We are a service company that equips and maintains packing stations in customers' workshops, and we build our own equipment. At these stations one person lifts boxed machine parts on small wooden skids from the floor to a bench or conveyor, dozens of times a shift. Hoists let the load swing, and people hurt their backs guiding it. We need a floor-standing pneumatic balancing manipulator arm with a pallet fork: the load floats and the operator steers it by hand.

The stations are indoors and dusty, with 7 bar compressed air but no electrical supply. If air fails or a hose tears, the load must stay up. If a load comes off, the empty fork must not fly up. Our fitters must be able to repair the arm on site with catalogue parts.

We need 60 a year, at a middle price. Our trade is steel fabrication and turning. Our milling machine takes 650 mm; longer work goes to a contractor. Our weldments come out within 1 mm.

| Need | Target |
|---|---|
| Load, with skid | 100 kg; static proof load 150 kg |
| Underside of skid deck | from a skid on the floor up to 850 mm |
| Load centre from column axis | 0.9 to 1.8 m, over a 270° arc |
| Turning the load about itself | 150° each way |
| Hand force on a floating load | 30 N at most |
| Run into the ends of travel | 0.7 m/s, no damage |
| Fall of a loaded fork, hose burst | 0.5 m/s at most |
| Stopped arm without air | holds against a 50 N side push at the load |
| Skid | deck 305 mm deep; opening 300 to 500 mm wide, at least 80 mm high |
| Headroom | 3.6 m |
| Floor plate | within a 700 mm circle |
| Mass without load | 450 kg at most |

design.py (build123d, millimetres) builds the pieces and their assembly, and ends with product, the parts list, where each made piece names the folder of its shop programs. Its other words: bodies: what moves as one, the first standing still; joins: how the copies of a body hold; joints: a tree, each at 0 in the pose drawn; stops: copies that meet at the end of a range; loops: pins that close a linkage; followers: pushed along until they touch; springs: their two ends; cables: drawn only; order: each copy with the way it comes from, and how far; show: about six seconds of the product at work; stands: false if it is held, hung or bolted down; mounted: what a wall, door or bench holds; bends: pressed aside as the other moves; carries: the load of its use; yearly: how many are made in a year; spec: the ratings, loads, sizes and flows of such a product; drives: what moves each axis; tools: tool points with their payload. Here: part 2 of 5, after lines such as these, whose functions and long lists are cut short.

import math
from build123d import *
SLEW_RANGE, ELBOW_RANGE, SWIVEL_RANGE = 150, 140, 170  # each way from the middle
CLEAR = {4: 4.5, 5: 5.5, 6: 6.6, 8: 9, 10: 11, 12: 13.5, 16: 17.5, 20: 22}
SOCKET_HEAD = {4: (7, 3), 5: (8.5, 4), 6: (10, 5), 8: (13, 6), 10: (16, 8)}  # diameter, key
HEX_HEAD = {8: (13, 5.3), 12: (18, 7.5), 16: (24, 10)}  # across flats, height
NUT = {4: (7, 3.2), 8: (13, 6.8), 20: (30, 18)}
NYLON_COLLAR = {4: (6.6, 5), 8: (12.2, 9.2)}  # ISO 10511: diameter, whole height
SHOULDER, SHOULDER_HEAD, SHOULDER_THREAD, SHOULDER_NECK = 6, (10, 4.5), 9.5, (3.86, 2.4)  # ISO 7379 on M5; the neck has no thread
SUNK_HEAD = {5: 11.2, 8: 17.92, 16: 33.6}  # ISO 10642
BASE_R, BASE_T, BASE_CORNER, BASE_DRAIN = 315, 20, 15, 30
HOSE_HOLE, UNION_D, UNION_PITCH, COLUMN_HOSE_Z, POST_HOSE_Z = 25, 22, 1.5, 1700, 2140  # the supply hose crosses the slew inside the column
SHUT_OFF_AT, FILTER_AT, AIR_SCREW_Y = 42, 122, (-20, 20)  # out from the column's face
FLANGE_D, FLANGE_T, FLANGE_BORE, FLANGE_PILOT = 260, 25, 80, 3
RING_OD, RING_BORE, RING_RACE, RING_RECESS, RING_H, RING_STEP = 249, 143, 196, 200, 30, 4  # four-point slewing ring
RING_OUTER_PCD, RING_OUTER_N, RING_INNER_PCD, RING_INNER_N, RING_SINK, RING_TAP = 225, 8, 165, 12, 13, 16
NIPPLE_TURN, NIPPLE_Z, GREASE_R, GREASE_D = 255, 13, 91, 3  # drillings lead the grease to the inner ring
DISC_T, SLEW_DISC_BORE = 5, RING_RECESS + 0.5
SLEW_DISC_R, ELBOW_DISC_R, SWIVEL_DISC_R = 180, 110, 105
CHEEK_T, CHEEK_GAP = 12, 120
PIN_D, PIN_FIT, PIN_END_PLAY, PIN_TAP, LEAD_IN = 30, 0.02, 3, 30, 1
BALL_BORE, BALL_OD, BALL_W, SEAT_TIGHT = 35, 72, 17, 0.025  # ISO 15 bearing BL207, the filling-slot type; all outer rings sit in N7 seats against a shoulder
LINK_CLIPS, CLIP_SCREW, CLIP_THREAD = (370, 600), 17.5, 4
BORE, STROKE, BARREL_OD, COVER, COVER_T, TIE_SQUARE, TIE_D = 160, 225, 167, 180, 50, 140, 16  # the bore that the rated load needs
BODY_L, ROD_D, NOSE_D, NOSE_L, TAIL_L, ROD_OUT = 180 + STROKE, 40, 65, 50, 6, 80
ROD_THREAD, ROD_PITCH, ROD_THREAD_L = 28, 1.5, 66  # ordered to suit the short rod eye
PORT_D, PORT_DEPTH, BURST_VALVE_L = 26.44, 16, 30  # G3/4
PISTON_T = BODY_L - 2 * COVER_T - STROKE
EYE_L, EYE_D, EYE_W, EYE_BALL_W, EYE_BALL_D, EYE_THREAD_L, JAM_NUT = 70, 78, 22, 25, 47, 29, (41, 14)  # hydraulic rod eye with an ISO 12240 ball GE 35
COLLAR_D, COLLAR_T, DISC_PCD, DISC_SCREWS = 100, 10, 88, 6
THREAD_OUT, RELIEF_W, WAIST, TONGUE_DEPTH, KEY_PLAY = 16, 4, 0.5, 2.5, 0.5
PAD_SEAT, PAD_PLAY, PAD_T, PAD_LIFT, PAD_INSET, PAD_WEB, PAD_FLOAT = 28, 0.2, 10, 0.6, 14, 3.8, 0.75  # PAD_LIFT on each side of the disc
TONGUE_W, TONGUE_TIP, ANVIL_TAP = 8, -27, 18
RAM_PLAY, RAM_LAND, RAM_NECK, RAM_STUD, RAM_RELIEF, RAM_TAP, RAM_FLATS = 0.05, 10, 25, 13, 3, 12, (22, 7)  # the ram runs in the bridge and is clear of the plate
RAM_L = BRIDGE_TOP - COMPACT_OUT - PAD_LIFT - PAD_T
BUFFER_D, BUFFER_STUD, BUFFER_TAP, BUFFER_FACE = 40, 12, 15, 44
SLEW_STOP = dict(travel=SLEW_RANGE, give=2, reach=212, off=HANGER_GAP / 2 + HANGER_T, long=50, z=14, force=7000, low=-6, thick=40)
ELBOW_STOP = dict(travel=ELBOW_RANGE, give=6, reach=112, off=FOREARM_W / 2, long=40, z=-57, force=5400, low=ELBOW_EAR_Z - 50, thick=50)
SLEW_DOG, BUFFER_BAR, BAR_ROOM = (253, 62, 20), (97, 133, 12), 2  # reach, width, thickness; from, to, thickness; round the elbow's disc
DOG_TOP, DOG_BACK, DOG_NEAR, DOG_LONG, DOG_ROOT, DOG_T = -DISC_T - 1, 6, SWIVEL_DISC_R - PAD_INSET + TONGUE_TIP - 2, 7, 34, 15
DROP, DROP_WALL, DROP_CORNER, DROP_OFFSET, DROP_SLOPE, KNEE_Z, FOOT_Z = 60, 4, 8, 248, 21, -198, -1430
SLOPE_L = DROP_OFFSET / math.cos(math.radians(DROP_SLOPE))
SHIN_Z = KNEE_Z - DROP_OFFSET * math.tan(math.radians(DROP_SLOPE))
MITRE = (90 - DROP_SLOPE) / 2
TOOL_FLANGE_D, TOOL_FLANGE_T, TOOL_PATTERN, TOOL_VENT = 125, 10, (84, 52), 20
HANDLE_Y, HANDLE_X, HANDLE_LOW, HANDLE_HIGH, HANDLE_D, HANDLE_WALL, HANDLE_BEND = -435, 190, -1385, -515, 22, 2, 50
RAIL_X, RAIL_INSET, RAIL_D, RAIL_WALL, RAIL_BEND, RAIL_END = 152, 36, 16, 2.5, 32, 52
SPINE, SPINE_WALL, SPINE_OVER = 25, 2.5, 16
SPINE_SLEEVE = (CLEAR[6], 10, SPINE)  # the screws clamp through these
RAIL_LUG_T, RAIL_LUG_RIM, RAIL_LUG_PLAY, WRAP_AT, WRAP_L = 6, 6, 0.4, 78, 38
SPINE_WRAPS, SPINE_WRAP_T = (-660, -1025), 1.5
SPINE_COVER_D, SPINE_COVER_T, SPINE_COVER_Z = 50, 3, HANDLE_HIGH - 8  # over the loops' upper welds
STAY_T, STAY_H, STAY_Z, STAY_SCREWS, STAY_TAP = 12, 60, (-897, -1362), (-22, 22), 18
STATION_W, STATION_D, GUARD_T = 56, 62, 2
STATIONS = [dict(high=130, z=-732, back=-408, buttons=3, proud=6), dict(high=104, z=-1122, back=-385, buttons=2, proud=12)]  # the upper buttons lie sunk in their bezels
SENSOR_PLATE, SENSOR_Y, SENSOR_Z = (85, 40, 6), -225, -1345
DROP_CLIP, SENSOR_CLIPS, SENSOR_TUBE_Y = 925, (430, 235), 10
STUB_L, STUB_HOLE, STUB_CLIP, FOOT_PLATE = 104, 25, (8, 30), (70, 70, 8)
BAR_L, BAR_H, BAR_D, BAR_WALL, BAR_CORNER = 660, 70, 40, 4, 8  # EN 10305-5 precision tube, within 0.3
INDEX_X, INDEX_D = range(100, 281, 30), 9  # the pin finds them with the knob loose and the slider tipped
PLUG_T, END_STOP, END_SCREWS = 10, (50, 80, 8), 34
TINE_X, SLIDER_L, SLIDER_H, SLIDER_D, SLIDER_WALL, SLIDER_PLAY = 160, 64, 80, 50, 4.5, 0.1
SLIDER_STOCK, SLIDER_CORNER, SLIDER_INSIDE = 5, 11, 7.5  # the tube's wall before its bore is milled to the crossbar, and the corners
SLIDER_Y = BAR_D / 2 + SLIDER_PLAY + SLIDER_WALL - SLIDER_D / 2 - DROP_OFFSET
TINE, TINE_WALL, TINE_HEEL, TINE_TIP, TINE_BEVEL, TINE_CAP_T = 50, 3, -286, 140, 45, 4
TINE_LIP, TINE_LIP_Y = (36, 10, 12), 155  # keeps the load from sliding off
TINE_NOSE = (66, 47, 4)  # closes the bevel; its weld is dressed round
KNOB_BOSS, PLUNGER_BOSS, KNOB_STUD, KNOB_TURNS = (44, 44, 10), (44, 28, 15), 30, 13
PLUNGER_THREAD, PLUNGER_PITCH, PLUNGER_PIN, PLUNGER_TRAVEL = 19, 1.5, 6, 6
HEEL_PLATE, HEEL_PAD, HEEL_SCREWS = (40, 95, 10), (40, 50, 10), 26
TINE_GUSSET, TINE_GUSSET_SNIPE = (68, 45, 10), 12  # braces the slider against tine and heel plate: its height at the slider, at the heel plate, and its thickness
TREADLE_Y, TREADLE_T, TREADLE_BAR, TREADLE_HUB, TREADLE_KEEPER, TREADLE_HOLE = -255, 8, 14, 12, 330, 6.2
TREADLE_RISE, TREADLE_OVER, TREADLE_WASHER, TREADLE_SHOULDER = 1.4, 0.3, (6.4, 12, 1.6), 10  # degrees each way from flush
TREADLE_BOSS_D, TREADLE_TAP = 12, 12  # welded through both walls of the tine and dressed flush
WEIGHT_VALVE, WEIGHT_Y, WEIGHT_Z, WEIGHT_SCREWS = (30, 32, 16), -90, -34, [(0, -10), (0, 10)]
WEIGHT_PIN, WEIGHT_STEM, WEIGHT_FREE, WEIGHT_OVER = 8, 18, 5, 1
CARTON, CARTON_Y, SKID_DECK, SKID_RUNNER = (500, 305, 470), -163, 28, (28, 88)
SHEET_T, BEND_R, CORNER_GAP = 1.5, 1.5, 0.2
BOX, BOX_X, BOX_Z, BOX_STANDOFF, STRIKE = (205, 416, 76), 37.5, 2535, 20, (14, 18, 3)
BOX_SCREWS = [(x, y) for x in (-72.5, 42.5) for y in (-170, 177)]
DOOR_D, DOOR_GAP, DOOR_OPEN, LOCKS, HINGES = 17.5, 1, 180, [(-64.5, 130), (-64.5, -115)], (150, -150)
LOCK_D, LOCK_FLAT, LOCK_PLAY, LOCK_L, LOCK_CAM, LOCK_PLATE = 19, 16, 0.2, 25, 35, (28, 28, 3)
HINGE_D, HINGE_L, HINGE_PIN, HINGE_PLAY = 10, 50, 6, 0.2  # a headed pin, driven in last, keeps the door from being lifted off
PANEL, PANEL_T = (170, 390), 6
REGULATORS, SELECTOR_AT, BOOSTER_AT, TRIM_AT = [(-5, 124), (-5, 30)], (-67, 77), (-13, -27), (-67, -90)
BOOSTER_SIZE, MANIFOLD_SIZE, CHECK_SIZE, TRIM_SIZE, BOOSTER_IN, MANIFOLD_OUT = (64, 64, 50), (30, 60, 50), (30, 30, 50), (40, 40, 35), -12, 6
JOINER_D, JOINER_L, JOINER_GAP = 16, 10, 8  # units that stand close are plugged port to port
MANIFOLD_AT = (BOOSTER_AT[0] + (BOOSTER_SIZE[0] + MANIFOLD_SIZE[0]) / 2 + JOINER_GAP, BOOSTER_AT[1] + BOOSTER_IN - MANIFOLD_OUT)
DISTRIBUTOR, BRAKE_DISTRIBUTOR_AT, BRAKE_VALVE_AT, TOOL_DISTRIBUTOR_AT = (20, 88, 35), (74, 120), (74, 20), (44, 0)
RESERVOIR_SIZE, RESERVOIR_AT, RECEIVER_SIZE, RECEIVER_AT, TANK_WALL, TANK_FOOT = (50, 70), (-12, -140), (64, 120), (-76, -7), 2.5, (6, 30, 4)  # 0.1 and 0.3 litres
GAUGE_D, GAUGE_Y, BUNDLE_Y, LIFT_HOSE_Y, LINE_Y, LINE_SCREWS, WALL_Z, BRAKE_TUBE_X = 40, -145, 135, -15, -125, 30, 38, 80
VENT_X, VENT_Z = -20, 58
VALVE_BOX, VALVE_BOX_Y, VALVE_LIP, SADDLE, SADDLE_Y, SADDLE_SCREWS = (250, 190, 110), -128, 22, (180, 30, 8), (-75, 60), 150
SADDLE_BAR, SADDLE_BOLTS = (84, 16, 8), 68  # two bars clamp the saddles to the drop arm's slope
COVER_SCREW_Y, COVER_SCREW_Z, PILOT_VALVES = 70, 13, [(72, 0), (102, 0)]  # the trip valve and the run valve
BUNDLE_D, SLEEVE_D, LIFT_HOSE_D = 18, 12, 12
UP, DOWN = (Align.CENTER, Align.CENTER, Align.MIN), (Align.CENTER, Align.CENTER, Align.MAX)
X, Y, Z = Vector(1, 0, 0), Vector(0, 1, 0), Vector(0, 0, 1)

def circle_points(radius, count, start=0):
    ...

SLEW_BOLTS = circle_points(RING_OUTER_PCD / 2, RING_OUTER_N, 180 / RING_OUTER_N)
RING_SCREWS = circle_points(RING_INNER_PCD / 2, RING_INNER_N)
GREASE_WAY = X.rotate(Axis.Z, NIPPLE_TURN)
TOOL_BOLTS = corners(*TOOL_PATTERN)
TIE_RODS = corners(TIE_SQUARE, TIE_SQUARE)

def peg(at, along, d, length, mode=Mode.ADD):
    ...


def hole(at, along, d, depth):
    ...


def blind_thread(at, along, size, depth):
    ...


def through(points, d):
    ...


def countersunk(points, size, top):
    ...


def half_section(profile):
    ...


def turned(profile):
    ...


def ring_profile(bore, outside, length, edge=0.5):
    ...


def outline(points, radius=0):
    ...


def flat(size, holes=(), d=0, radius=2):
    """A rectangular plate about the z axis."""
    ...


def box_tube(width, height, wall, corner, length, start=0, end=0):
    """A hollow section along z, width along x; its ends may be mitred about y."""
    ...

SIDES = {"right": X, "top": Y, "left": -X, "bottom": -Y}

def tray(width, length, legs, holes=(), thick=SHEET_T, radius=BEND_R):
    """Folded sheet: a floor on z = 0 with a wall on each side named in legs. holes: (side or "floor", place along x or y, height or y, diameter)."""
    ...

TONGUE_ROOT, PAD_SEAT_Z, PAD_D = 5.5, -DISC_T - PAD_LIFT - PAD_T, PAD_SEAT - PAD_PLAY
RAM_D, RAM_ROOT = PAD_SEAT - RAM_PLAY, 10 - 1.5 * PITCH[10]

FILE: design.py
def ram_profile(relief=True):
    """The pad lies against z = 0; the M10 stud goes into the cylinder's rod."""
    groove = [(RAM_ROOT / 2, RAM_L), (RAM_ROOT / 2, RAM_L + RAM_RELIEF), (5, RAM_L + RAM_RELIEF)] if relief else [(5, RAM_L)]
    return [(0, 0), (RAM_NECK / 2, 0, 0.5), (RAM_NECK / 2, RAM_L - RAM_LAND), (RAM_D / 2, RAM_L - RAM_LAND, LEAD_IN), (RAM_D / 2, RAM_L, 0.5), *groove, (5, RAM_L + RAM_STUD, 1), (0, RAM_L + RAM_STUD)]


def make_brake_ram():
    with BuildPart() as ram:
        add(turned(ram_profile()))
        blind_thread((0, 0, 0), Z, 5, RAM_TAP)
        with Locations(*[(0, s * RAM_FLATS[0], 0) for s in (-1, 1)]):
            Box(RAM_D, *RAM_FLATS, align=UP, mode=Mode.SUBTRACT)  # spanner flats
    return ram.part


PAD_BORE, PAD_RECESS = SHOULDER + 2 * PAD_FLOAT, SHOULDER_HEAD[0] + 2 * PAD_FLOAT
BRAKE_PAD = [(PAD_BORE / 2, 0), (PAD_D / 2, 0, 0.5), (PAD_D / 2, PAD_T, 0.5), (PAD_RECESS / 2, PAD_T), (PAD_RECESS / 2, PAD_WEB), (PAD_BORE / 2, PAD_WEB)]


def make_brake_pad():
    return turned(BRAKE_PAD)


# ---------------------------------------------------------------- end stops: each is drawn about its joint's axis, with the middle of the travel at +x
def both_sides(half):
    return outline([(p.X, p.Y) for p in half] + [(p.X, -p.Y) for p in half[::-1]])


def buffer_seats(stop):
    """Where each buffer stands on its post, and the way that it points."""
    place, toward = Vector(stop["reach"], stop["off"] + stop["long"]).rotate(Axis.Z, stop["travel"]), -Y.rotate(Axis.Z, stop["travel"])
    return [(Vector(place.X, s * place.Y, stop["z"] - stop["low"]), Vector(toward.X, s * toward.Y)) for s in (1, -1)]


def buffer_post(stop):
    with BuildPart() as post:
        extrude(both_sides([Vector(stop["reach"] + s * BUFFER_FACE / 2, stop["off"] + stop["long"]).rotate(Axis.Z, stop["travel"]) for s in (-1, 1)]), stop["thick"], dir=Z)
        for place, toward in buffer_seats(stop):
            blind_thread(place, -toward, 8, BUFFER_TAP)
    return post.part


def make_slew_buffer_post():
    return buffer_post(SLEW_STOP)


def make_elbow_buffer_post():
    return buffer_post(ELBOW_STOP)


def coped_bar(near, far, width, thick, radius):
    with BuildPart() as bar:
        with BuildSketch():
            with Locations((-far, 0)):
                Rectangle(far - near, width, align=(Align.MIN, Align.CENTER))
            Circle(radius, mode=Mode.SUBTRACT)
        extrude(amount=thick)
    return bar.part


def make_slew_dog():
    return coped_bar(FLANGE_D / 4, *SLEW_DOG, FLANGE_D / 2)


def make_buffer_bar():
    return coped_bar(*BUFFER_BAR[:2], CHEEK_GAP, BUFFER_BAR[2], ELBOW_DISC_R + BAR_ROOM)


def make_swivel_dog():
    face = [Vector(x, TONGUE_W / 2 + y).rotate(Axis.Z, SWIVEL_RANGE) for x, y in ((DOG_NEAR, 0), (DOG_NEAR + DOG_LONG, 0), (DOG_NEAR + DOG_LONG, DOG_BACK))]
    with BuildPart() as dog:
        with BuildSketch():
            add(both_sides([Vector(-math.sqrt(COLLAR_D ** 2 - DOG_ROOT ** 2) / 2, DOG_ROOT / 2), *face]))
            Circle(COLLAR_D / 2, mode=Mode.SUBTRACT)
        extrude(amount=DOG_T)
    return dog.part


# ---------------------------------------------------------------- drop arm and handles
NECK_L, SHIN_L = -DISC_T - COLLAR_T - KNEE_Z, SHIN_Z - FOOT_Z


def make_drop_neck():
    return box_tube(DROP, DROP, DROP_WALL, DROP_CORNER, NECK_L, start=-MITRE)


def make_drop_slope():
    return box_tube(DROP, DROP, DROP_WALL, DROP_CORNER, SLOPE_L, start=MITRE, end=MITRE)


DROP_HOLES = [((-DROP / 2, CLIP_SCREW, DROP_CLIP), X), *[((SENSOR_TUBE_Y - CLIP_SCREW, -DROP / 2, z), Y) for z in SENSOR_CLIPS]]


def make_drop_tube():
    with BuildPart() as tube:
        add(box_tube(DROP, DROP, DROP_WALL, DROP_CORNER, SHIN_L, end=-MITRE))
        for at, way in DROP_HOLES:
            hole(at, way, CLIP_THREAD, DROP_WALL)
    return tube.part


def tool_flange(holes):
    with BuildPart() as flange:
        Cylinder(TOOL_FLANGE_D / 2, TOOL_FLANGE_T, align=UP)
        Hole(TOOL_VENT / 2)
        through(TOOL_BOLTS, holes)
    return flange.part


def make_arm_flange():
    return tool_flange(10)


def make_fork_flange():
    return tool_flange(CLEAR[10])


def loop(start, reach, high, bend, d, wall):
    """A tube bent to a C in the xz plane, open toward -x."""
    with BuildPart() as tube:
        with BuildLine(Plane.XZ) as path:
            FilletPolyline((start, -high / 2), (reach, -high / 2), (reach, high / 2), (start, high / 2), radius=bend)
        with BuildSketch(Plane((start, 0, -high / 2), z_dir=X)):
            Circle(d / 2)
            Circle(d / 2 - wall, mode=Mode.SUBTRACT)
        sweep(path=path.line)
    return tube.part


HANDLE_H = HANDLE_HIGH - HANDLE_LOW
HANDLE_LOOP = (SPINE / 2, HANDLE_X, HANDLE_H, HANDLE_BEND, HANDLE_D, HANDLE_WALL)
INNER_RAIL = (RAIL_END, RAIL_X, HANDLE_H - 2 * RAIL_INSET, RAIL_BEND, RAIL_D, RAIL_WALL)
SPINE_L, STAY_L = HANDLE_H + 2 * SPINE_OVER, -HANDLE_Y - DROP_OFFSET - DROP / 2 - SPINE / 2


def make_handle_loop():
    return loop(*HANDLE_LOOP)


def make_inner_rail():
    return loop(*INNER_RAIL)


SPINE_HOLES = [(0, -SPINE / 2, z + rise - HANDLE_LOW + SPINE_OVER) for z in STAY_Z for rise in STAY_SCREWS]
SPINE_COVER_TAP = (0, -SPINE / 2, SPINE_COVER_Z - HANDLE_LOW + SPINE_OVER)
STAY_HOLES = [(-STAY_L / 2, rise, STAY_T / 2) for rise in STAY_SCREWS]


def make_handle_spine():
    with BuildPart() as spine:
        add(box_tube(SPINE, SPINE, SPINE_WALL, 2 * SPINE_WALL, SPINE_L))
        for place in SPINE_HOLES:
            hole(place, Y, SPINE_SLEEVE[1], SPINE)
        hole(SPINE_COVER_TAP, Y, 4, SPINE_WALL)
    return spine.part


def make_spine_cover():
    with BuildPart() as cover:
        Cylinder(SPINE_COVER_D / 2, SPINE_COVER_T, align=UP)
        Hole(CLEAR[4] / 2)
    return cover.part


def make_rail_lug():
    with BuildPart() as lug:
        with BuildSketch():
            with Locations((RAIL_INSET / 2, 0)):
                SlotCenterToCenter(RAIL_INSET, HANDLE_D + 2 * RAIL_LUG_RIM)
        extrude(amount=RAIL_LUG_T)
        Hole((HANDLE_D + RAIL_LUG_PLAY) / 2)
        through([(RAIL_INSET, 0)], RAIL_D + RAIL_LUG_PLAY)
    return lug.part


def make_handle_stay():
    with BuildPart() as stay:
        Box(STAY_L, STAY_H, STAY_T, align=UP)
        for place in STAY_HOLES:
            blind_thread(place, X, 6, STAY_TAP)
    return stay.part


def station_screws(s):
    return [(0, y * (s["high"] / 2 - 15)) for y in (-1, 1)]


def guard_sheet(s):
    return dict(width=STATION_W + 4 * GUARD_T + 1, length=s["high"], legs={"left": STATION_D, "right": STATION_D}, holes=[("floor", x, y, CLEAR[5]) for x, y in station_screws(s)], thick=GUARD_T, radius=GUARD_T)


def make_upper_guard():
    return tray(**guard_sheet(STATIONS[0]))


def make_lower_guard():
    return tray(**guard_sheet(STATIONS[1]))


SENSOR_SCREWS = [(-12, 8), (12, 8)]


def make_sensor_plate():
    return flat(SENSOR_PLATE, SENSOR_SCREWS, 4)


SADDLE_HOLES, SADDLE_BAR_HOLES = ([(s * span / 2, 0) for s in (-1, 1)] for span in (SADDLE_SCREWS, SADDLE_BOLTS))


def make_saddle():
    return flat(SADDLE, SADDLE_HOLES + SADDLE_BAR_HOLES, 6, 0)


def make_saddle_bar():
    return flat(SADDLE_BAR, SADDLE_BAR_HOLES, CLEAR[6], 0)


# ---------------------------------------------------------------- fork
STUB_HOLE_AT, STUB_CLIP_HOLE = (DROP / 2, 0, STUB_L / 2 - 10), (STUB_CLIP[0] - CLIP_SCREW, DROP / 2, STUB_CLIP[1])


def make_fork_stub():
    with BuildPart() as tube:
        add(box_tube(DROP, DROP, DROP_WALL, DROP_CORNER, STUB_L))
        hole(STUB_HOLE_AT, -X, STUB_HOLE, DROP_WALL)
        hole(STUB_CLIP_HOLE, -Y, CLIP_THREAD, DROP_WALL)
    return tube.part


def make_foot_plate():
    return flat(FOOT_PLATE, radius=8)


INDEX_HOLES = [(BAR_H / 2, 0, BAR_L / 2 + s * x) for s in (-1, 1) for x in INDEX_X]


def make_crossbar():
    with BuildPart() as bar:
        add(box_tube(BAR_H, BAR_D, BAR_WALL, BAR_CORNER, BAR_L))
        for at in INDEX_HOLES:
            hole(at, -X, INDEX_D, BAR_WALL)
    return bar.part


END_HOLES = [(0, s * END_SCREWS / 2) for s in (-1, 1)]


def make_bar_plug():
    return flat((BAR_D - 2 * BAR_WALL - 0.4, BAR_H - 2 * BAR_WALL - 0.4, PLUG_T), END_HOLES, 8, BAR_CORNER - BAR_WALL)


def make_end_stop():
    return flat(END_STOP, END_HOLES, CLEAR[8], 6)


PLUNGER_Y = -DROP_OFFSET - SLIDER_Y
SLIDER_HOLES = [((SLIDER_H / 2, PLUNGER_Y, SLIDER_L / 2), -X, CLEAR[12]), ((0, -SLIDER_D / 2, SLIDER_L / 2), Y, CLEAR[8])]


def slider_bore():
    with BuildSketch() as bore:
        RectangleRounded(SLIDER_H - 2 * SLIDER_WALL, SLIDER_D - 2 * SLIDER_WALL, SLIDER_INSIDE)
    return bore.sketch


def make_tine_slider():
    with BuildPart() as tube:
        with BuildSketch():
            RectangleRounded(SLIDER_H, SLIDER_D, SLIDER_CORNER)
            add(slider_bore(), mode=Mode.SUBTRACT)
        extrude(amount=SLIDER_L)
        for at, way, d in SLIDER_HOLES:
            hole(at, way, d, SLIDER_WALL)
    return tube.part


# treadle and weight valve fit either side
TINE_TAPS = [((WEIGHT_Z + TINE / 2, s * TINE / 2, WEIGHT_Y + y - TINE_HEEL), Y * -s) for s in (-1, 1) for _, y in WEIGHT_SCREWS]
TINE_BOSS_HOLES = [(0, -TINE / 2, TREADLE_Y + y - TINE_HEEL) for y in (0, TREADLE_KEEPER)]
TREADLE_BOSS_TAPS = [((0, 0, 0), Z), ((0, 0, TINE), -Z)]


def make_tine():
    with BuildPart() as tube:
        add(box_tube(TINE, TINE, TINE_WALL, 2 * TINE_WALL, TINE_TIP - TINE_HEEL, end=TINE_BEVEL))
        for place, inward in TINE_TAPS:
            hole(place, inward, 4, TINE_WALL)
        for place in TINE_BOSS_HOLES:
            hole(place, Y, TREADLE_BOSS_D, TINE)
    return tube.part


def make_tine_gusset():
    """x runs from the slider to the heel plate, y up from the tine; the snipe clears the slider's weld."""
    long, (high, low, thick) = CARTON_Y - HEEL_PAD[2] - HEEL_PLATE[2] - SLIDER_Y - SLIDER_D / 2, TINE_GUSSET
    with BuildPart() as gusset:
        extrude(outline([(TINE_GUSSET_SNIPE, 0), (long, 0), (long, low), (0, high), (0, TINE_GUSSET_SNIPE)]), thick)
    return gusset.part


def make_treadle_boss():
    with BuildPart() as boss:
        Cylinder(TREADLE_BOSS_D / 2, TINE, align=UP)
        for place, inward in TREADLE_BOSS_TAPS:
            blind_thread(place, inward, 5, TREADLE_TAP)
    return boss.part


def make_treadle():
    """About its pivot; x runs toward the tip, y up. Its tooth stands beside the tine's lip."""
    top, low, hub = TINE / 2, TINE / 2 - TREADLE_BAR, TREADLE_HUB
    heel, lip, tooth = CARTON_Y - HEEL_PAD[2] - TREADLE_Y, TINE_LIP_Y - TREADLE_Y, TINE / 2 + TINE_LIP[2]
    over, rise = (TREADLE_KEEPER * math.radians(angle) for angle in (TREADLE_OVER, TREADLE_RISE))
    ear = [(TREADLE_KEEPER + x, y) for x, y in ((-3 * hub, low), (-hub, -rise - hub), (hub, -rise - hub), (3 * hub, low))]
    with BuildPart() as treadle:
        with BuildSketch():
            add(outline([(-hub, -hub), (2 * hub, -hub), (heel + hub, low), *ear, (lip - 4, low), (lip + 10, top), (lip + 4, tooth), (lip - 4, tooth), (lip - 4, top), (heel, top), (heel - 2 * hub, hub), (-hub, hub)], 2))
            with Locations((TREADLE_KEEPER, (over - rise) / 2)):
                SlotOverall(rise + over + SHOULDER + 0.1, CLEAR[6] + 0.4, rotation=90, mode=Mode.SUBTRACT)
        extrude(amount=TREADLE_T)
        Hole(TREADLE_HOLE / 2)
    return treadle.part


def make_tine_lip():
    return flat(TINE_LIP, radius=0)


def make_tine_cap():
    return flat((TINE - 2, TINE - 2, TINE_CAP_T), radius=5)


def make_tine_nose():
    return flat(TINE_NOSE, radius=4)


def make_knob_boss():
    return flat(KNOB_BOSS, [(0, 0)], 8, 4)


def make_plunger_boss():
    return flat(PLUNGER_BOSS, [(0, 0)], 12, 4)


HEEL_HOLES = [(0, s * HEEL_SCREWS / 2) for s in (-1, 1)]
HEEL_PAD_RISE = (HEEL_PLATE[1] - HEEL_PAD[1]) / 2
HEEL_TAPS = [(x, y + HEEL_PAD_RISE) for x, y in HEEL_HOLES]


def make_heel_plate():
    return flat(HEEL_PLATE, HEEL_TAPS, 5, 0)


def make_heel_pad():
    with BuildPart() as pad:
        add(flat(HEEL_PAD, radius=4))
        countersunk(HEEL_HOLES, 5, HEEL_PAD[2])
    return pad.part


# ---------------------------------------------------------------- boxes
BIG_GROMMET, GROMMET, SMALL_GROMMET = 30, 22, 12  # their holes
CONTROL_BOX = dict(width=BOX[0], length=BOX[1], legs=dict.fromkeys(SIDES, BOX[2]), holes=[
    *[("floor", x, y, CLEAR[8]) for x, y in BOX_SCREWS],
    ("left", BUNDLE_Y, WALL_Z, BIG_GROMMET), ("left", LIFT_HOSE_Y, WALL_Z, GROMMET), ("left", GAUGE_Y, WALL_Z, GAUGE_D + 0.4),
    ("right", LINE_Y, WALL_Z, GROMMET), *[("right", LINE_Y + s * LINE_SCREWS, WALL_Z, CLEAR[5]) for s in (-1, 1)], ("bottom", BRAKE_TUBE_X, WALL_Z, SMALL_GROMMET), ("top", VENT_X, VENT_Z, GROMMET)])
DOOR = dict(width=BOX[0], length=BOX[1], legs=dict.fromkeys(SIDES, DOOR_D))
VALVE_SCREWS, DISTRIBUTOR_SCREWS = [(0, -18), (0, 18)], [(0, -38), (0, 38)]
RESERVOIR_SCREWS, RECEIVER_SCREWS = ([(s * (d / 2 + TANK_FOOT[0]), 0) for s in (-1, 1)] for d, _ in (RESERVOIR_SIZE, RECEIVER_SIZE))
TRAY_HOLES = [(x + u, y + v) for (x, y), screws in (*[(at, VALVE_SCREWS) for at in PILOT_VALVES], (TOOL_DISTRIBUTOR_AT, DISTRIBUTOR_SCREWS), (RECEIVER_AT, RECEIVER_SCREWS)) for u, v in screws]
TAPPING_D, TAPPING_PILOT = 3.5, 2.7
VALVE_HOSES = [("top", -80, 80, BIG_GROMMET), ("bottom", -10, 58, BIG_GROMMET), ("bottom", 20, 30, GROMMET), ("bottom", -8, 25, GROMMET)]  # the last is a spare way
VALVE_TRAY = dict(width=VALVE_BOX[0], length=VALVE_BOX[1], legs={"left": VALVE_LIP, "right": VALVE_LIP, "top": VALVE_BOX[2] - BEND_R, "bottom": VALVE_BOX[2] - BEND_R}, holes=[
    *[("floor", x, y, CLEAR[6]) for x, _ in SADDLE_HOLES for y in SADDLE_Y], *[("floor", x, y, CLEAR[4]) for x, y in TRAY_HOLES],
    *[(side, s * COVER_SCREW_Y, COVER_SCREW_Z, TAPPING_PILOT) for side in ("left", "right") for s in (-1, 1)], *VALVE_HOSES])
COVER_TOP, SIDE_PLUG = VALVE_BOX[2] + SHEET_T, ("left", -60, 62, GROMMET)
VALVE_COVER = dict(width=VALVE_BOX[0] + 2 * SHEET_T, length=VALVE_BOX[1], legs={"left": COVER_TOP, "right": COVER_TOP}, holes=[
    *[(side, s * COVER_SCREW_Y, COVER_TOP - COVER_SCREW_Z, 4) for side in ("left", "right") for s in (-1, 1)], SIDE_PLUG])


def make_control_box():
    return tray(**CONTROL_BOX)


def make_box_door():
    with BuildPart() as door:
        add(tray(**DOOR))
        with BuildSketch():
            with Locations(*[(-x, y) for x, y in LOCKS]):
                add(lock_section(LOCK_PLAY))
        extrude(amount=SHEET_T, mode=Mode.SUBTRACT)
    return door.part


def lock_section(play=0):
    with BuildSketch() as section:
        Circle((LOCK_D + play) / 2)
        Rectangle(2 * LOCK_D, LOCK_FLAT + play, mode=Mode.INTERSECT)
    return section.sketch


UNIT_SCREWS = {"regulator": [(-17, -11), (17, 11)], "selector": [(-10, -12), (10, 12)], "booster": [(-24, -24), (24, 24)], "manifold": [(0, -4), (0, 18)], "brakes": DISTRIBUTOR_SCREWS,
               "trim": [(-13, -13), (13, 13)], "check": [(-9, 9), (9, -9)], "clamp": DISTRIBUTOR_SCREWS, "reservoir": RESERVOIR_SCREWS}
PANEL_UNITS = [("regulator", REGULATORS[0]), ("regulator", REGULATORS[1]), ("selector", SELECTOR_AT), ("booster", BOOSTER_AT), ("manifold", MANIFOLD_AT), ("brakes", BRAKE_DISTRIBUTOR_AT),
               ("trim", TRIM_AT), ("check", (MANIFOLD_AT[0], LINE_Y)), ("clamp", BRAKE_VALVE_AT), ("reservoir", RESERVOIR_AT)]
PANEL_HOLES = [(x + u, y + v) for kind, (x, y) in PANEL_UNITS for u, v in UNIT_SCREWS[kind]]


def make_lock_strike():
    return flat(STRIKE, radius=0)


def make_valve_panel():
    with BuildPart() as panel:
        add(flat((*PANEL, PANEL_T), PANEL_HOLES, 4, 6))
        through(BOX_SCREWS, CLEAR[8])
    return panel.part


def make_valve_tray():
    return tray(**VALVE_TRAY)


def make_valve_cover():
    return tray(**VALVE_COVER)


# ---------------------------------------------------------------- standard parts
def hexagon(across, z, high, mode=Mode.ADD):
    with BuildSketch(Plane.XY.offset(z)) as section:
        RegularPolygon(across / 2, 6, major_radius=False)
    extrude(section.sketch, high, mode=mode)


def screw(head, d, length, key=0, top=0):
    with BuildPart() as piece:
        add(turned([(0, -length), (d / 2, -length, 0.6), *head]))
        if key:
            hexagon(key, top - 0.5 * d, d, Mode.SUBTRACT)
    return piece.part


def socket_screw(d, length):
    across, key = SOCKET_HEAD[d]
    return screw([(d / 2, 0), (across / 2, 0), (across / 2, d, 0.1 * d), (0, d)], d, length, key, d)


def sunk_screw(d, length):
    r = SUNK_HEAD[d] / 2
    return screw([(d / 2, d / 2 - r), (r, 0), (0, 0)], d, length, round(0.62 * d))


def button_screw(d, length):
    r, high = 0.95 * d, 0.55 * d
    return screw([(d / 2, 0), (r, 0), (r, 0.15 * high), (0.8 * r, 0.65 * high), (0.45 * r, high), (0, high)], d, length, round(0.6 * d), high + 0.15 * d)


def shoulder_screw(long):
    """The shoulder stands on z = 0."""
    r, (head, high), (neck, plain) = (SHOULDER - 0.02) / 2, SHOULDER_HEAD, SHOULDER_NECK
    return screw([(2.5, -plain), (neck / 2, -plain), (neck / 2, 0), (r, 0), (r, long), (head / 2, long), (head / 2, long + high, 0.5), (0, long + high)], 5, SHOULDER_THREAD, 3, long + high)


def make_tapping_screw():
    r = TAPPING_D / 2
    with BuildPart() as piece:
        add(turned([(0, -9.5), (0.35, -9.5), (r, -6.7), (r, 0), (3.3, 0), (3.3, 1.68), (2.25, 2.9), (0, 2.9)]))
        with Locations((0, 0, 2.9)):
            with PolarLocations(0, 2, angular_range=180):
                Box(3.4, 0.8, 3.1, mode=Mode.SUBTRACT)
    return piece.part


def hex_head(across, high, bore=0):
    with BuildPart() as head:
        hexagon(across, 0, high)
        edge = min(across * 0.06, high / 4)
        revolve(half_section([(bore / 2, 0), (across / 2, 0), (across * 0.6, edge), (across * 0.6, high - edge), (across / 2, high), (bore / 2, high)]), Axis.Z, mode=Mode.INTERSECT)
    return head.part


def hex_bolt(d, length):
    with BuildPart() as bolt:
        add(hex_head(*HEX_HEAD[d]))
        add(screw([(d / 2, 0), (0, 0)], d, length))
    return bolt.part


def nut(d):
    return hex_head(*NUT[d], d)


def nylon_nut(d):
    collar, high = NYLON_COLLAR[d]
    with BuildPart() as piece:
        add(nut(d))
        add(turned([(d / 2, NUT[d][1]), (collar / 2, NUT[d][1]), (0.425 * collar, high), (d / 2, high)]))
    return piece.part


def ring(bore, outside, length):
    return turned([(bore / 2, 0), (outside / 2, 0), (outside / 2, length), (bore / 2, length)])


def make_anchor_stud():
    return turned([(0, 0), (10, 0), (10, BASE_T + 26, 1.5), (0, BASE_T + 26)])


def make_levelling_screw():
    return screw([(8, 0), (0, 0)], 16, BASE_T, 8)


def ball_race(inner, bore, outside, low, high, race, middle, ball):
    """One ring of a ball bearing; the row of balls is drawn as a ridge on the inner ring."""
    with BuildPart() as piece:
        with BuildSketch(Plane.XZ):
            r0, r1 = (bore / 2, race / 2 - 0.25) if inner else (race / 2 + 0.25, outside / 2)
            with Locations((r0, low)):
                Rectangle(r1 - r0, high - low, align=Align.MIN)
            with Locations((race / 2, middle)):
                Circle(ball / 2 + 0.02 * (not inner), mode=Mode.ADD if inner else Mode.SUBTRACT)
        revolve(axis=Axis.Z)
    return piece.part


def make_slewing_ring_outer():
    with BuildPart() as outer:
        add(ball_race(False, RING_BORE, RING_OD, 0, RING_H, RING_RACE, (RING_H + RING_STEP) / 2, 12))
        through(SLEW_BOLTS, 12)
        hole((0, 0, 0), Z, RING_RECESS, FLANGE_PILOT)
    return outer.part


def make_slewing_ring_inner():
    with BuildPart() as inner:
        add(ball_race(True, RING_BORE, RING_OD, RING_STEP, RING_H + RING_STEP, RING_RACE, (RING_H + RING_STEP) / 2, 12))
        through(RING_SCREWS, CLEAR[10])
        for x, y in RING_SCREWS:
            hole((x, y, RING_STEP), Z, 17.5, RING_SINK)
        hole(GREASE_WAY * GREASE_R + Z * (RING_H + RING_STEP), -Z, GREASE_D, RING_H / 3)
    return inner.part


def make_grease_nipple():
    with BuildPart() as nipple:
        add(turned([(0.75, -5.5), (3, -5.5, 0.5), (3, 0), (2.9, 0), (2.9, 3), (2.3, 5.5), (3.25, 7), (3.25, 8), (2, 10.5), (0.75, 10.5)]))
        add(hex_head(7, 3, 1.5))
    return nipple.part


def buffer(stop):
    r = BUFFER_D / 2
    return turned([(0, -BUFFER_STUD), (4, -BUFFER_STUD, 0.6), (4, 0), (r, 0), (r, stop["long"], 3), (0, stop["long"])])


def link_bearing(inner):
    return ball_race(inner, BALL_BORE, BALL_OD, 0, BALL_W, (BALL_BORE + BALL_OD) / 2, BALL_W / 2, 11)


def raceway(j):
    """Radius of the cup's raceway at its back and at its face."""
    back = j["cup"] / 2 - 7
    return back, back + j["cup_wide"] * math.tan(math.radians(15))


def taper_cup(j):
    back, face = raceway(j)
    return turned([(back, 0), (j["cup"] / 2, 0, 1.5), (j["cup"] / 2, j["cup_wide"]), (face, j["cup_wide"])])


def taper_cone(j):
    """Inner ring with its rollers and cage; the cup's back lies on z = 0."""
    (back, face), r = raceway(j), j["seat"] / 2
    rise = (face - back) / j["cup_wide"]
    return turned([(r, 0.5), (r + 4, 0.5), (r + 4, 2), (back + 2 * rise - 0.02, 2), (face - 0.02, j["cup_wide"]), (r + 7, j["cup_wide"] + 2), (r + 7, j["wide"]), (r, j["wide"], 1.5)])


def shaft_seal(j):
    r, out, w = j["land"] / 2, j["cup"] / 2, j["seal"]
    return turned([(r + 2, 0), (out, 0, 0.6), (out, w, 0.6), (out - 3, w), (out - 3, 0.28 * w), (r + 3, 0.28 * w), (r + 3, 0.9 * w), (r + 1.6, 0.9 * w), (r, 0.72 * w), (r + 1.6, 0.28 * w)])


def locknut(j):
    d, high = j["nut"]
    with BuildPart() as piece:
        add(turned([(j["seat"] / 2, 0), (d / 2 - 3, 0), (d / 2, 2), (d / 2, high, 0.5), (j["seat"] / 2, high)]))
        with PolarLocations(d / 2, 4):
            Box(6, 7, 3 * high, mode=Mode.SUBTRACT)
    return piece.part

def tab_washer(j):
    with BuildPart() as washer:
        with BuildSketch():
            Circle(j["nut"][0] / 2 - 3)
            with PolarLocations(j["tabs"] / 2 - 4, 13):
                Rectangle(8, 6)
            Circle(j["tabs"] / 2, mode=Mode.INTERSECT)
            Circle(j["seat"] / 2 + 0.1, mode=Mode.SUBTRACT)
            with Locations((j["seat"] / 2, 0)):
                Rectangle(2 * TONGUE_DEPTH, j["tongue"])
        extrude(amount=j["washer"])
    return washer.part


def grommet(d, wall):
    """The sheet lies between z = 0 and -wall."""
    r, rim, lip = d / 2, d / 2 + min(0.1 * d, 1.6), 2
    return turned([(r - 2.5, -wall - lip), (rim, -wall - lip, 0.8), (rim, -wall), (r, -wall), (r, 0), (rim, 0), (rim, lip, 0.8), (r - 2.5, lip)])


def blind_grommet(d, wall):
    with BuildPart() as plug:
        add(grommet(d, wall))
        peg((0, 0, 0), Z, d - 2, 2)
    return plug.part


def make_box_vent():
    """A grommet under a hood; the valves exhaust through its side holes."""
    with BuildPart() as vent:
        add(grommet(GROMMET, SHEET_T))
        add(turned([(GROMMET / 2 - 2.5, 2), (GROMMET / 2 + 1, 2), (GROMMET / 2 + 1, 16, 3), (0, 16), (0, 13), (GROMMET / 2 - 2.5, 13)]))
        for x, y in circle_points(1, 6):
            hole((0, 0, 7.5), (x, y, 0), 5, GROMMET)
    return vent.part


def make_spine_wrap():
    return box_tube(*[SPINE + 2 * SPINE_WRAP_T] * 2, SPINE_WRAP_T - 0.05, 2 * SPINE_WALL + SPINE_WRAP_T, WRAP_L)


CLIP_LEG, CLIP_BAND, CLIP_W = 2, 2.5, 12


def p_clip(d):
    """The hose runs along y above x = 0; the screw stands at +x."""
    with BuildPart() as clip:
        with BuildSketch(Plane.XZ):
            with Locations((0, d / 2 + CLIP_BAND)):
                Circle(d / 2 + CLIP_BAND)
            Rectangle(CLIP_SCREW + CLIP_W / 2, CLIP_LEG, align=Align.MIN)
            with Locations((0, d / 2 + CLIP_BAND)):
                Circle(d / 2 + 0.1, mode=Mode.SUBTRACT)
        extrude(amount=CLIP_W / 2, both=True)
        hole((CLIP_SCREW, 0, 0), Z, CLEAR[CLIP_THREAD], CLIP_LEG)
    return clip.part


def make_star_knob():
    with BuildPart() as knob:
        with BuildSketch(Plane.XY.offset(13)) as star:
            Circle(20)
            with PolarLocations(22.4, 7):
                Circle(6, mode=Mode.SUBTRACT)
            fillet(star.vertices(), 2.4)
        extrude(amount=13)
        Cylinder(7, 13, align=UP)
    return knob.part


def make_knob_stud():
    return screw([(4, 0), (0, 0)], 8, KNOB_STUD)


def make_plunger_body():
    with BuildPart() as body:
        hexagon(14, 0, 7)
        Cylinder(6, PLUNGER_THREAD, align=DOWN)
        Hole(PLUNGER_PIN / 2 + 0.03)
    return body.part


def make_plunger_pin():
    r, tip = PLUNGER_PIN / 2, -PLUNGER_THREAD - PLUNGER_TRAVEL
    return turned([(0, tip), (r, tip, 0.5), (r, 7), (7.5, 7), (7.5, 14), (12.5, 21), (12.5, 26), (8, 31), (0, 31)])


def make_lock_barrel():
    with BuildPart() as barrel:
        extrude(lock_section(), -LOCK_L)
        add(flat(LOCK_PLATE, radius=4))
        Hole(6.55)
    return barrel.part


def make_lock_plug():
    with BuildPart() as plug:
        peg((0, 0, 3), -Z, 13, LOCK_L + 3.2)
        with Locations((0, 0, 3)):
            Box(2.3, 8, 10, mode=Mode.SUBTRACT)
    return plug.part


def make_lock_cam():
    with BuildPart() as cam:
        with BuildSketch(Plane.XY.offset(-LOCK_L - 0.2)):
            with Locations(((LOCK_CAM - LOCK_FLAT / 2) / 2, 0)):
                SlotOverall(LOCK_CAM + LOCK_FLAT / 2, LOCK_FLAT)
        extrude(amount=-2)
        hexagon(8, -LOCK_L - 5.5, 3.5)
    return cam.part


def hinge_barrel(play=0):
    return turned(ring_profile(HINGE_PIN + play, HINGE_D, HINGE_L / 2 - play))


def make_hinge_pin():
    r = HINGE_PIN / 2 + 0.015
    return turned([(0, -HINGE_L), (r, -HINGE_L, 0.5), (r, 0), (HINGE_D / 2, 0), (HINGE_D / 2, 3, 2), (0, 3)])


# ---------------------------------------------------------------- air units
# the side that each port faces, its height and the way to the piston
CYLINDER_PORTS = [(-1, COVER_T / 2, Z), (-1, BODY_L - COVER_T / 2, -Z), (1, COVER_T / 2, Z)]


def make_cylinder_body():
    """Covers, barrel and tie rods; the rear face lies on z = 0."""
    with BuildPart() as body:
        with BuildSketch(Plane.XY, Plane.XY.offset(BODY_L - COVER_T)):
            RectangleRounded(COVER, COVER, 20)
        extrude(amount=COVER_T)
        peg((0, 0, COVER_T), Z, BARREL_OD, BODY_L - 2 * COVER_T)
        for x, y in TIE_RODS:
            peg((x, y, COVER_T), Z, TIE_D, BODY_L - 2 * COVER_T)
            hole((x, y, 0), Z, 16, 26)
            hole((x, y, BODY_L), -Z, 30, 14)
            peg((x, y, BODY_L - 14), Z, 24, 13)
            hole((x, y, BODY_L), -Z, 16, 26)
        add(turned([(0, BODY_L), (NOSE_D / 2, BODY_L), (NOSE_D / 2, BODY_L + NOSE_L, 4), (0, BODY_L + NOSE_L)]))
        add(turned([(0, -TAIL_L), (NOSE_D / 2, -TAIL_L, LEAD_IN), (NOSE_D / 2, 0), (0, 0)]))
        hole((0, 0, COVER_T), Z, BORE, BODY_L - 2 * COVER_T)
        hole((0, 0, COVER_T), Z, ROD_D + 0.1, BODY_L + NOSE_L)
        for s, z, way in CYLINDER_PORTS:
            hole((0, s * COVER / 2, z), Y * -s, PORT_D, PORT_DEPTH)
            hole((0, s * COVER / 2, z), Y * -s, 14, COVER / 4)
            hole((0, s * (COVER / 4 + 7), z), way, 14, COVER_T / 2)
    return body.part


ROD_SHOULDER = BODY_L - COVER_T + ROD_OUT  # from the piston's rear face


def make_cylinder_rod():
    r = BORE / 2 - 0.05
    with BuildPart() as rod:
        add(turned([(0, 0), (r, 0, 2), (r, 30), (r - 4, 30), (r - 4, PISTON_T - 30), (r, PISTON_T - 30), (r, PISTON_T, 2), (ROD_D / 2, PISTON_T), (ROD_D / 2, ROD_SHOULDER, 1),
                    (ROD_THREAD / 2, ROD_SHOULDER), (ROD_THREAD / 2, ROD_SHOULDER + ROD_THREAD_L, 1.5), (0, ROD_SHOULDER + ROD_THREAD_L)]))
        with Locations((ROD_D - 2, 0, ROD_SHOULDER), (2 - ROD_D, 0, ROD_SHOULDER)):
            Box(ROD_D, ROD_D, 2 * 16, mode=Mode.SUBTRACT)  # spanner flats
    return rod.part


def make_rod_eye():
    with BuildPart() as eye:
        peg((0, -EYE_W / 2, 0), Y, EYE_D, EYE_W)
        add(turned([(0, -EYE_L), (24.5, -EYE_L, 1), (24.5, -EYE_L + EYE_THREAD_L + 2), (EYE_W / 2 - 1, -EYE_D / 2 + 8), (0, -EYE_D / 2 + 8)]))
        Sphere(EYE_BALL_D / 2 + 0.02, mode=Mode.SUBTRACT)
        hole((0, 0, -EYE_L), Z, ROD_THREAD, EYE_THREAD_L)
    return eye.part


def make_rod_eye_ball():
    with BuildPart() as ball:
        Sphere(EYE_BALL_D / 2)
        Box(EYE_D, EYE_D, EYE_BALL_W, mode=Mode.INTERSECT)
        Hole(BALL_BORE / 2)
    return ball.part


def make_burst_valve():
    with BuildPart() as valve:
        Cylinder(PORT_D / 2, 12, align=DOWN)
        add(hex_head(32, BURST_VALVE_L))
        hole((0, 0, BURST_VALVE_L), -Z, PORT_D, PORT_DEPTH)
        Hole(7)
    return valve.part


def make_silencer():
    with BuildPart() as silencer:
        Cylinder(PORT_D / 2, 12, align=DOWN)
        hexagon(30, 0, 6)
        add(turned([(0, 6), (13, 6), (9, 20), (0, 20)]))
        hole((0, 0, -12), Z, 14, 26)
    return silencer.part


# push-in ports of each unit: where they stand, the way they face, the tube that they take
SOCKET_L, PORT_Z, ADJUSTER, GAUGE_PORT = 12, WALL_Z - SHEET_T - PANEL_T, 14, 13.16  # G1/4
PORTS = {
    "regulator": {"in": ((25, 0, 25), X, 6), "out": ((-25, 0, 25), -X, 4)},
    "selector": {"empty": ((0, 20, 9), Y, 4), "pilot": ((0, 20, 27), Y, 4), "empty on": ((-12, -20, 9), -Y, 4), "trim": ((0, -20, 9), -Y, 4), "out": ((8, -20, 27), -Y, 4), "pilot on": ((0, 0, 35), Z, 4)},
    "trim": {name: ((x, TRIM_SIZE[1] / 2, z), Y, 4) for name, x, z in (("empty", -12, 9), ("out", 0, 9), ("limit", 12, 9), ("up", -12, 27), ("down", 0, 27))},
    "reservoir": {name: ((0, RESERVOIR_SIZE[1] / 2, z), Y, 4) for name, z in (("in", 40), ("out", 19))},
    "receiver": {name: ((RECEIVER_SIZE[0] / 2 - 1, y, TANK_FOOT[2] + RECEIVER_SIZE[0] / 2), X, 4) for name, y in (("in", 30), ("out", -30))},
    "booster": {"pilot": ((RESERVOIR_AT[0] - BOOSTER_AT[0], -32, 19), -Y, 4), "gauge": ((-20, -32, PORT_Z), -Y, 4), "out": ((-32, LIFT_HOSE_Y - BOOSTER_AT[1], PORT_Z), -X, 12)},
    "check": {"in": ((CHECK_SIZE[0] / 2, 0, PORT_Z), X, 12), "out": ((0, CHECK_SIZE[1] / 2, PORT_Z), Y, 12)},
    "manifold": {"in": ((0, -30, PORT_Z), -Y, 12), "empty": ((7, 30, 26), Y, 6), "limit": ((7, 30, 11), Y, 6), "tool": ((7, 30, 41), Y, 6), "clamp": ((7, -22, 50), Z, 4)},
    "gauge": {"in": ((0, 0, -24), -Z, 4)},
    "line": {"in": ((0, 25, 44), Z, 12), "out": ((0, 0, 3), -Z, 12)},
    "lock": {"in": ((0, 18, 24), Y, 12), "pilot": ((0, 18, 39), Y, 4)},
    "unload": {"pilot": ((0, -20, 42), -Y, 4)},
    "union": {"in": ((11, 0, 19), X, 12), "out": ((0, 0, -12), -Z, 12)},
    "shut-off": {"in": ((0, -32, 24), -Y, 14)},
    "filter": {"out": ((0, 0, 48), Z, 12)},
    "trip": {"in": ((0, 38, 25), Y, 4), "out": ((0, -38, 25), -Y, 4)},
    "run": {"in": ((0, -38, 10), -Y, 4), "set": ((0, -38, 25), -Y, 4), "out": ((0, 38, 25), Y, 4), "buttons": ((0, 0, 35), Z, 4)},
    "supply": {name: ((0, 22 - 22 * k, 35), Z, 4 if k else 6) for k, name in enumerate(("in", "trip", "receiver"))},
    "brakes": {name: ((0, 27.5 - 11 * k, 35), Z, 4) for k, name in enumerate(("in", "elbow", "swivel", "lock", "slew", "clamp"))},
    "clamp": {name: ((0, 24 - 16 * k, 35), Z, 4) for k, name in enumerate(("pilot", "arm", "slew", "in"))},
    "sensor": {"in": ((-7, 17, 10), Y, 4), "out": ((7, 17, 10), Y, 4)},
    "weight": {name: ((x, -WEIGHT_VALVE[1] / 2, WEIGHT_VALVE[2] / 2), -Y, 4) for name, x in (("in", -7), ("out", 7))},
    "brake": {"in": ((5, 0, 10), X, 4)},
    **{name: {"lines": ((0, s["high"] / 2 - 2, 22), Y, SLEEVE_D)} for name, s in zip(("upper", "lower"), STATIONS)},  # a gland for the sleeve
}
# the bores that take a port joiner: where they lie and the way they face
SHUT_OFF_SIZE, FILTER_SIZE = (52, 64, 50), (48, 60, 48)
JOINER_PORTS = {
    "booster": [((BOOSTER_SIZE[0] / 2, BOOSTER_IN, PORT_Z), X)], "manifold": [((-MANIFOLD_SIZE[0] / 2, MANIFOLD_OUT, PORT_Z), -X)],
    "shut-off": [((SHUT_OFF_SIZE[0] / 2, 0, 24), X)], "filter": [((-FILTER_SIZE[0] / 2, 0, 24), -X)],
}
AIR_GAP = FILTER_AT - SHUT_OFF_AT - (SHUT_OFF_SIZE[0] + FILTER_SIZE[0]) / 2


def sockets(kind):
    for at, way, tube in PORTS[kind].values():
        peg(at, way, tube + 6, SOCKET_L)
        hole(Vector(at) + way * 2, way, tube + 0.2, SOCKET_L)
    for at, way in JOINER_PORTS.get(kind, ()):
        hole(at, -way, JOINER_D + 0.1, JOINER_L + 1)


def port_joiner(gap):
    """Two sealed spigots and a collar that fills the gap between the units."""
    r, collar = JOINER_D / 2, JOINER_D / 2 + 4
    return turned([(5, -JOINER_L), (r, -JOINER_L, 1), (r, 0), (collar, 0), (collar, gap), (r, gap), (r, gap + JOINER_L, 1), (5, gap + JOINER_L)])


def valve_block(kind, size, screws):
    with BuildPart() as block:
        add(flat(size, screws, CLEAR[4], 3))
        sockets(kind)
    return block.part


def line_unit(kind, size):
    with BuildPart() as block:
        add(valve_block(kind, size, ()))
        for y in AIR_SCREW_Y:
            hole((0, y, 0), Z, 5, 12)
    return block.part


def make_balance_regulator():
    with BuildPart() as regulator:
        add(valve_block("regulator", (50, 36, 50), UNIT_SCREWS["regulator"]))
        with Locations(Plane((0, 18, 25), z_dir=Y)):
            add(turned([(0, 0), (23, 0), (23, 6), (12, 28), (4, 28), (4, 36), (16, 36), (16, 50, 2), (0, 50)]))
    return regulator.part


def make_selector_valve():
    return valve_block("selector", (34, 40, 35), UNIT_SCREWS["selector"])


def make_volume_booster():
    with BuildPart() as booster:
        add(valve_block("booster", BOOSTER_SIZE, UNIT_SCREWS["booster"]))
        add(turned([(0, 50), (27, 50), (20, 58), (0, 58)]))
    return booster.part


def make_trim_valve():
    with BuildPart() as valve:
        add(valve_block("trim", TRIM_SIZE, UNIT_SCREWS["trim"]))
        for s in (-1, 1):
            peg((s * 11, -s * 6, TRIM_SIZE[2]), Z, 9, 10)  # the throttles' needles
    return valve.part


def make_non_return_valve():
    return valve_block("check", CHECK_SIZE, UNIT_SCREWS["check"])


def make_brake_valve():
    return valve_block("clamp", DISTRIBUTOR, DISTRIBUTOR_SCREWS)


def tank(kind, size, screws):
    """It lies along y on its foot."""
    (d, long), (ear, wide, thick) = size, TANK_FOOT
    with BuildPart() as vessel:
        add(flat((d + 4 * ear, wide, thick), screws, CLEAR[4]))
        Box(d / 2, wide, d / 4, align=UP)
        with Locations(Plane((0, -long / 2, thick + d / 2), z_dir=Y)):
            add(turned([(0, 0), (d / 2, 0, 3), (d / 2, long, 3), (0, long)]))
        sockets(kind)
        hole((0, 4 - long / 2, thick + d / 2), Y, d - 2 * TANK_WALL, long - 8)
        for at, way, _ in PORTS[kind].values():
            hole(Vector(at) + way * 2, -way, 2.5, 8)
    return vessel.part


def make_air_manifold():
    return valve_block("manifold", MANIFOLD_SIZE, UNIT_SCREWS["manifold"])


def make_brake_distributor():
    return valve_block("brakes", DISTRIBUTOR, DISTRIBUTOR_SCREWS)


def make_tool_distributor():
    return valve_block("supply", DISTRIBUTOR, DISTRIBUTOR_SCREWS)


def make_supply_union():
    with BuildPart() as union:
        Cylinder(UNION_D / 2, 12, align=DOWN)
        hexagon(27, 0, 8)
        with Locations((0, 0, 8)):
            add(flat((22, 22, 22)))
        sockets("union")
        hole((0, 0, 19), -Z, 9, 40)
        hole((-4.5, 0, 19), X, 9, 24)
    return union.part


def make_pressure_gauge():
    with BuildPart() as gauge:
        add(turned([(0, -24), (GAUGE_D / 2, -24, 1), (GAUGE_D / 2, 0), (GAUGE_D / 2 + 3, 0), (GAUGE_D / 2 + 3, 5, 1), (GAUGE_D / 2 - 2, 5), (GAUGE_D / 2 - 2, 3), (0, 3)]))
        with Locations((0, 0, 3)):
            with PolarLocations(15, 11, -45, 270, endpoint=True):
                Box(4, 0.6, 0.6, mode=Mode.SUBTRACT)
            Box(1, 14, 1, align=(Align.CENTER, Align.MIN, Align.MIN))
        sockets("gauge")
    return gauge.part


def make_line_regulator():
    """Stands on two feet; y is up."""
    with BuildPart() as regulator:
        with Locations((0, 0, 3)):
            add(flat((41, 104, 41), radius=6))
        for s in (-1, 1):
            peg((0, s * LINE_SCREWS, 0), Z, 14, 3)
            hole((0, s * LINE_SCREWS, 0), Z, 5, 12)
        peg((0, -52, 23.5), -Y, 34, 22)
        hole((0, 52, 23.5), -Y, 10, ADJUSTER)
        sockets("line")
    return regulator.part


def regulator_knob(d, high):
    with BuildPart() as knob:
        add(turned([(0, 2 - ADJUSTER), (5, 2 - ADJUSTER), (5, 0), (d / 2, 0), (d / 2, high, 3), (0, high)]))
        with Locations((0, 0, high / 3)):
            with PolarLocations(d / 2 + 1, 12):
                Cylinder(2.5, high, align=UP, mode=Mode.SUBTRACT)
    return knob.part


def make_lock_valve():
    with BuildPart() as valve:
        Cylinder(PORT_D / 2, 12, align=DOWN)
        hexagon(32, 0, 8)
        with Locations((0, 0, 8)):
            add(flat((36, 36, 38), radius=8))
        peg((0, 0, 46), Z, 8, 5)  # manual bleed
        sockets("lock")
        hole((0, 0, -12), Z, 14, 42)
        hole((0, 0, 24), Y, 9, 24)
    return valve.part


def make_unloading_valve():
    with BuildPart() as valve:
        Cylinder(PORT_D / 2, 12, align=DOWN)
        hexagon(32, 0, 8)
        with Locations((0, 0, 8)):
            add(flat((40, 40, 44), radius=8))
        add(turned([(0, 52), (13, 52), (13, 70, 3), (0, 70)]))  # the relief spring's cap
        peg((-20, 0, 24), -X, 24, 16)  # silencer
        sockets("unload")
        hole((0, 0, -12), Z, 14, 30)
    return valve.part


def make_shut_off_valve():
    with BuildPart() as valve:
        add(line_unit("shut-off", SHUT_OFF_SIZE))
        add(turned([(0, 50), (13, 50), (13, 62), (40, 62), (40, 72), (22, 88), (0, 88)]))
        with Locations((0, 0, 88)):
            add(flat((14, 50, 22)))
    return valve.part


def make_filter_regulator():
    with BuildPart() as unit:
        add(line_unit("filter", FILTER_SIZE))
        with Locations(Plane((0, -30, 24), z_dir=-Y)):
            add(turned([(0, 0), (22, 0), (22, 36), (14, 48), (5, 48), (5, 58), (0, 58)]))  # bowl and drain
        peg((0, 30, 24), Y, 40, 16)
        hole((0, 46, 24), -Y, 10, ADJUSTER)
        hole((24, 0, 24), -X, GAUGE_PORT, 12)
    return unit.part


def make_filter_gauge():
    return turned([(0, -10), (GAUGE_PORT / 2, -10), (GAUGE_PORT / 2, 0), (8, 0), (8, 8), (25, 8, 2), (25, 34, 1), (22, 34), (22, 32), (0, 32)])


def pilot_valve(kind):
    return valve_block(kind, (22, 76, 35), VALVE_SCREWS)


def make_weight_valve():
    """x is up."""
    with BuildPart() as valve:
        add(valve_block("weight", WEIGHT_VALVE, WEIGHT_SCREWS))
        hole((-TREADLE_BAR - WEIGHT_Z, 0, WEIGHT_VALVE[2] / 2), -X, WEIGHT_PIN + 0.1, WEIGHT_STEM + WEIGHT_OVER)
    return valve.part


def make_weight_plunger():
    return turned([(0, -WEIGHT_STEM), (WEIGHT_PIN / 2, -WEIGHT_STEM), (WEIGHT_PIN / 2, 0, 2), (0, 0)])
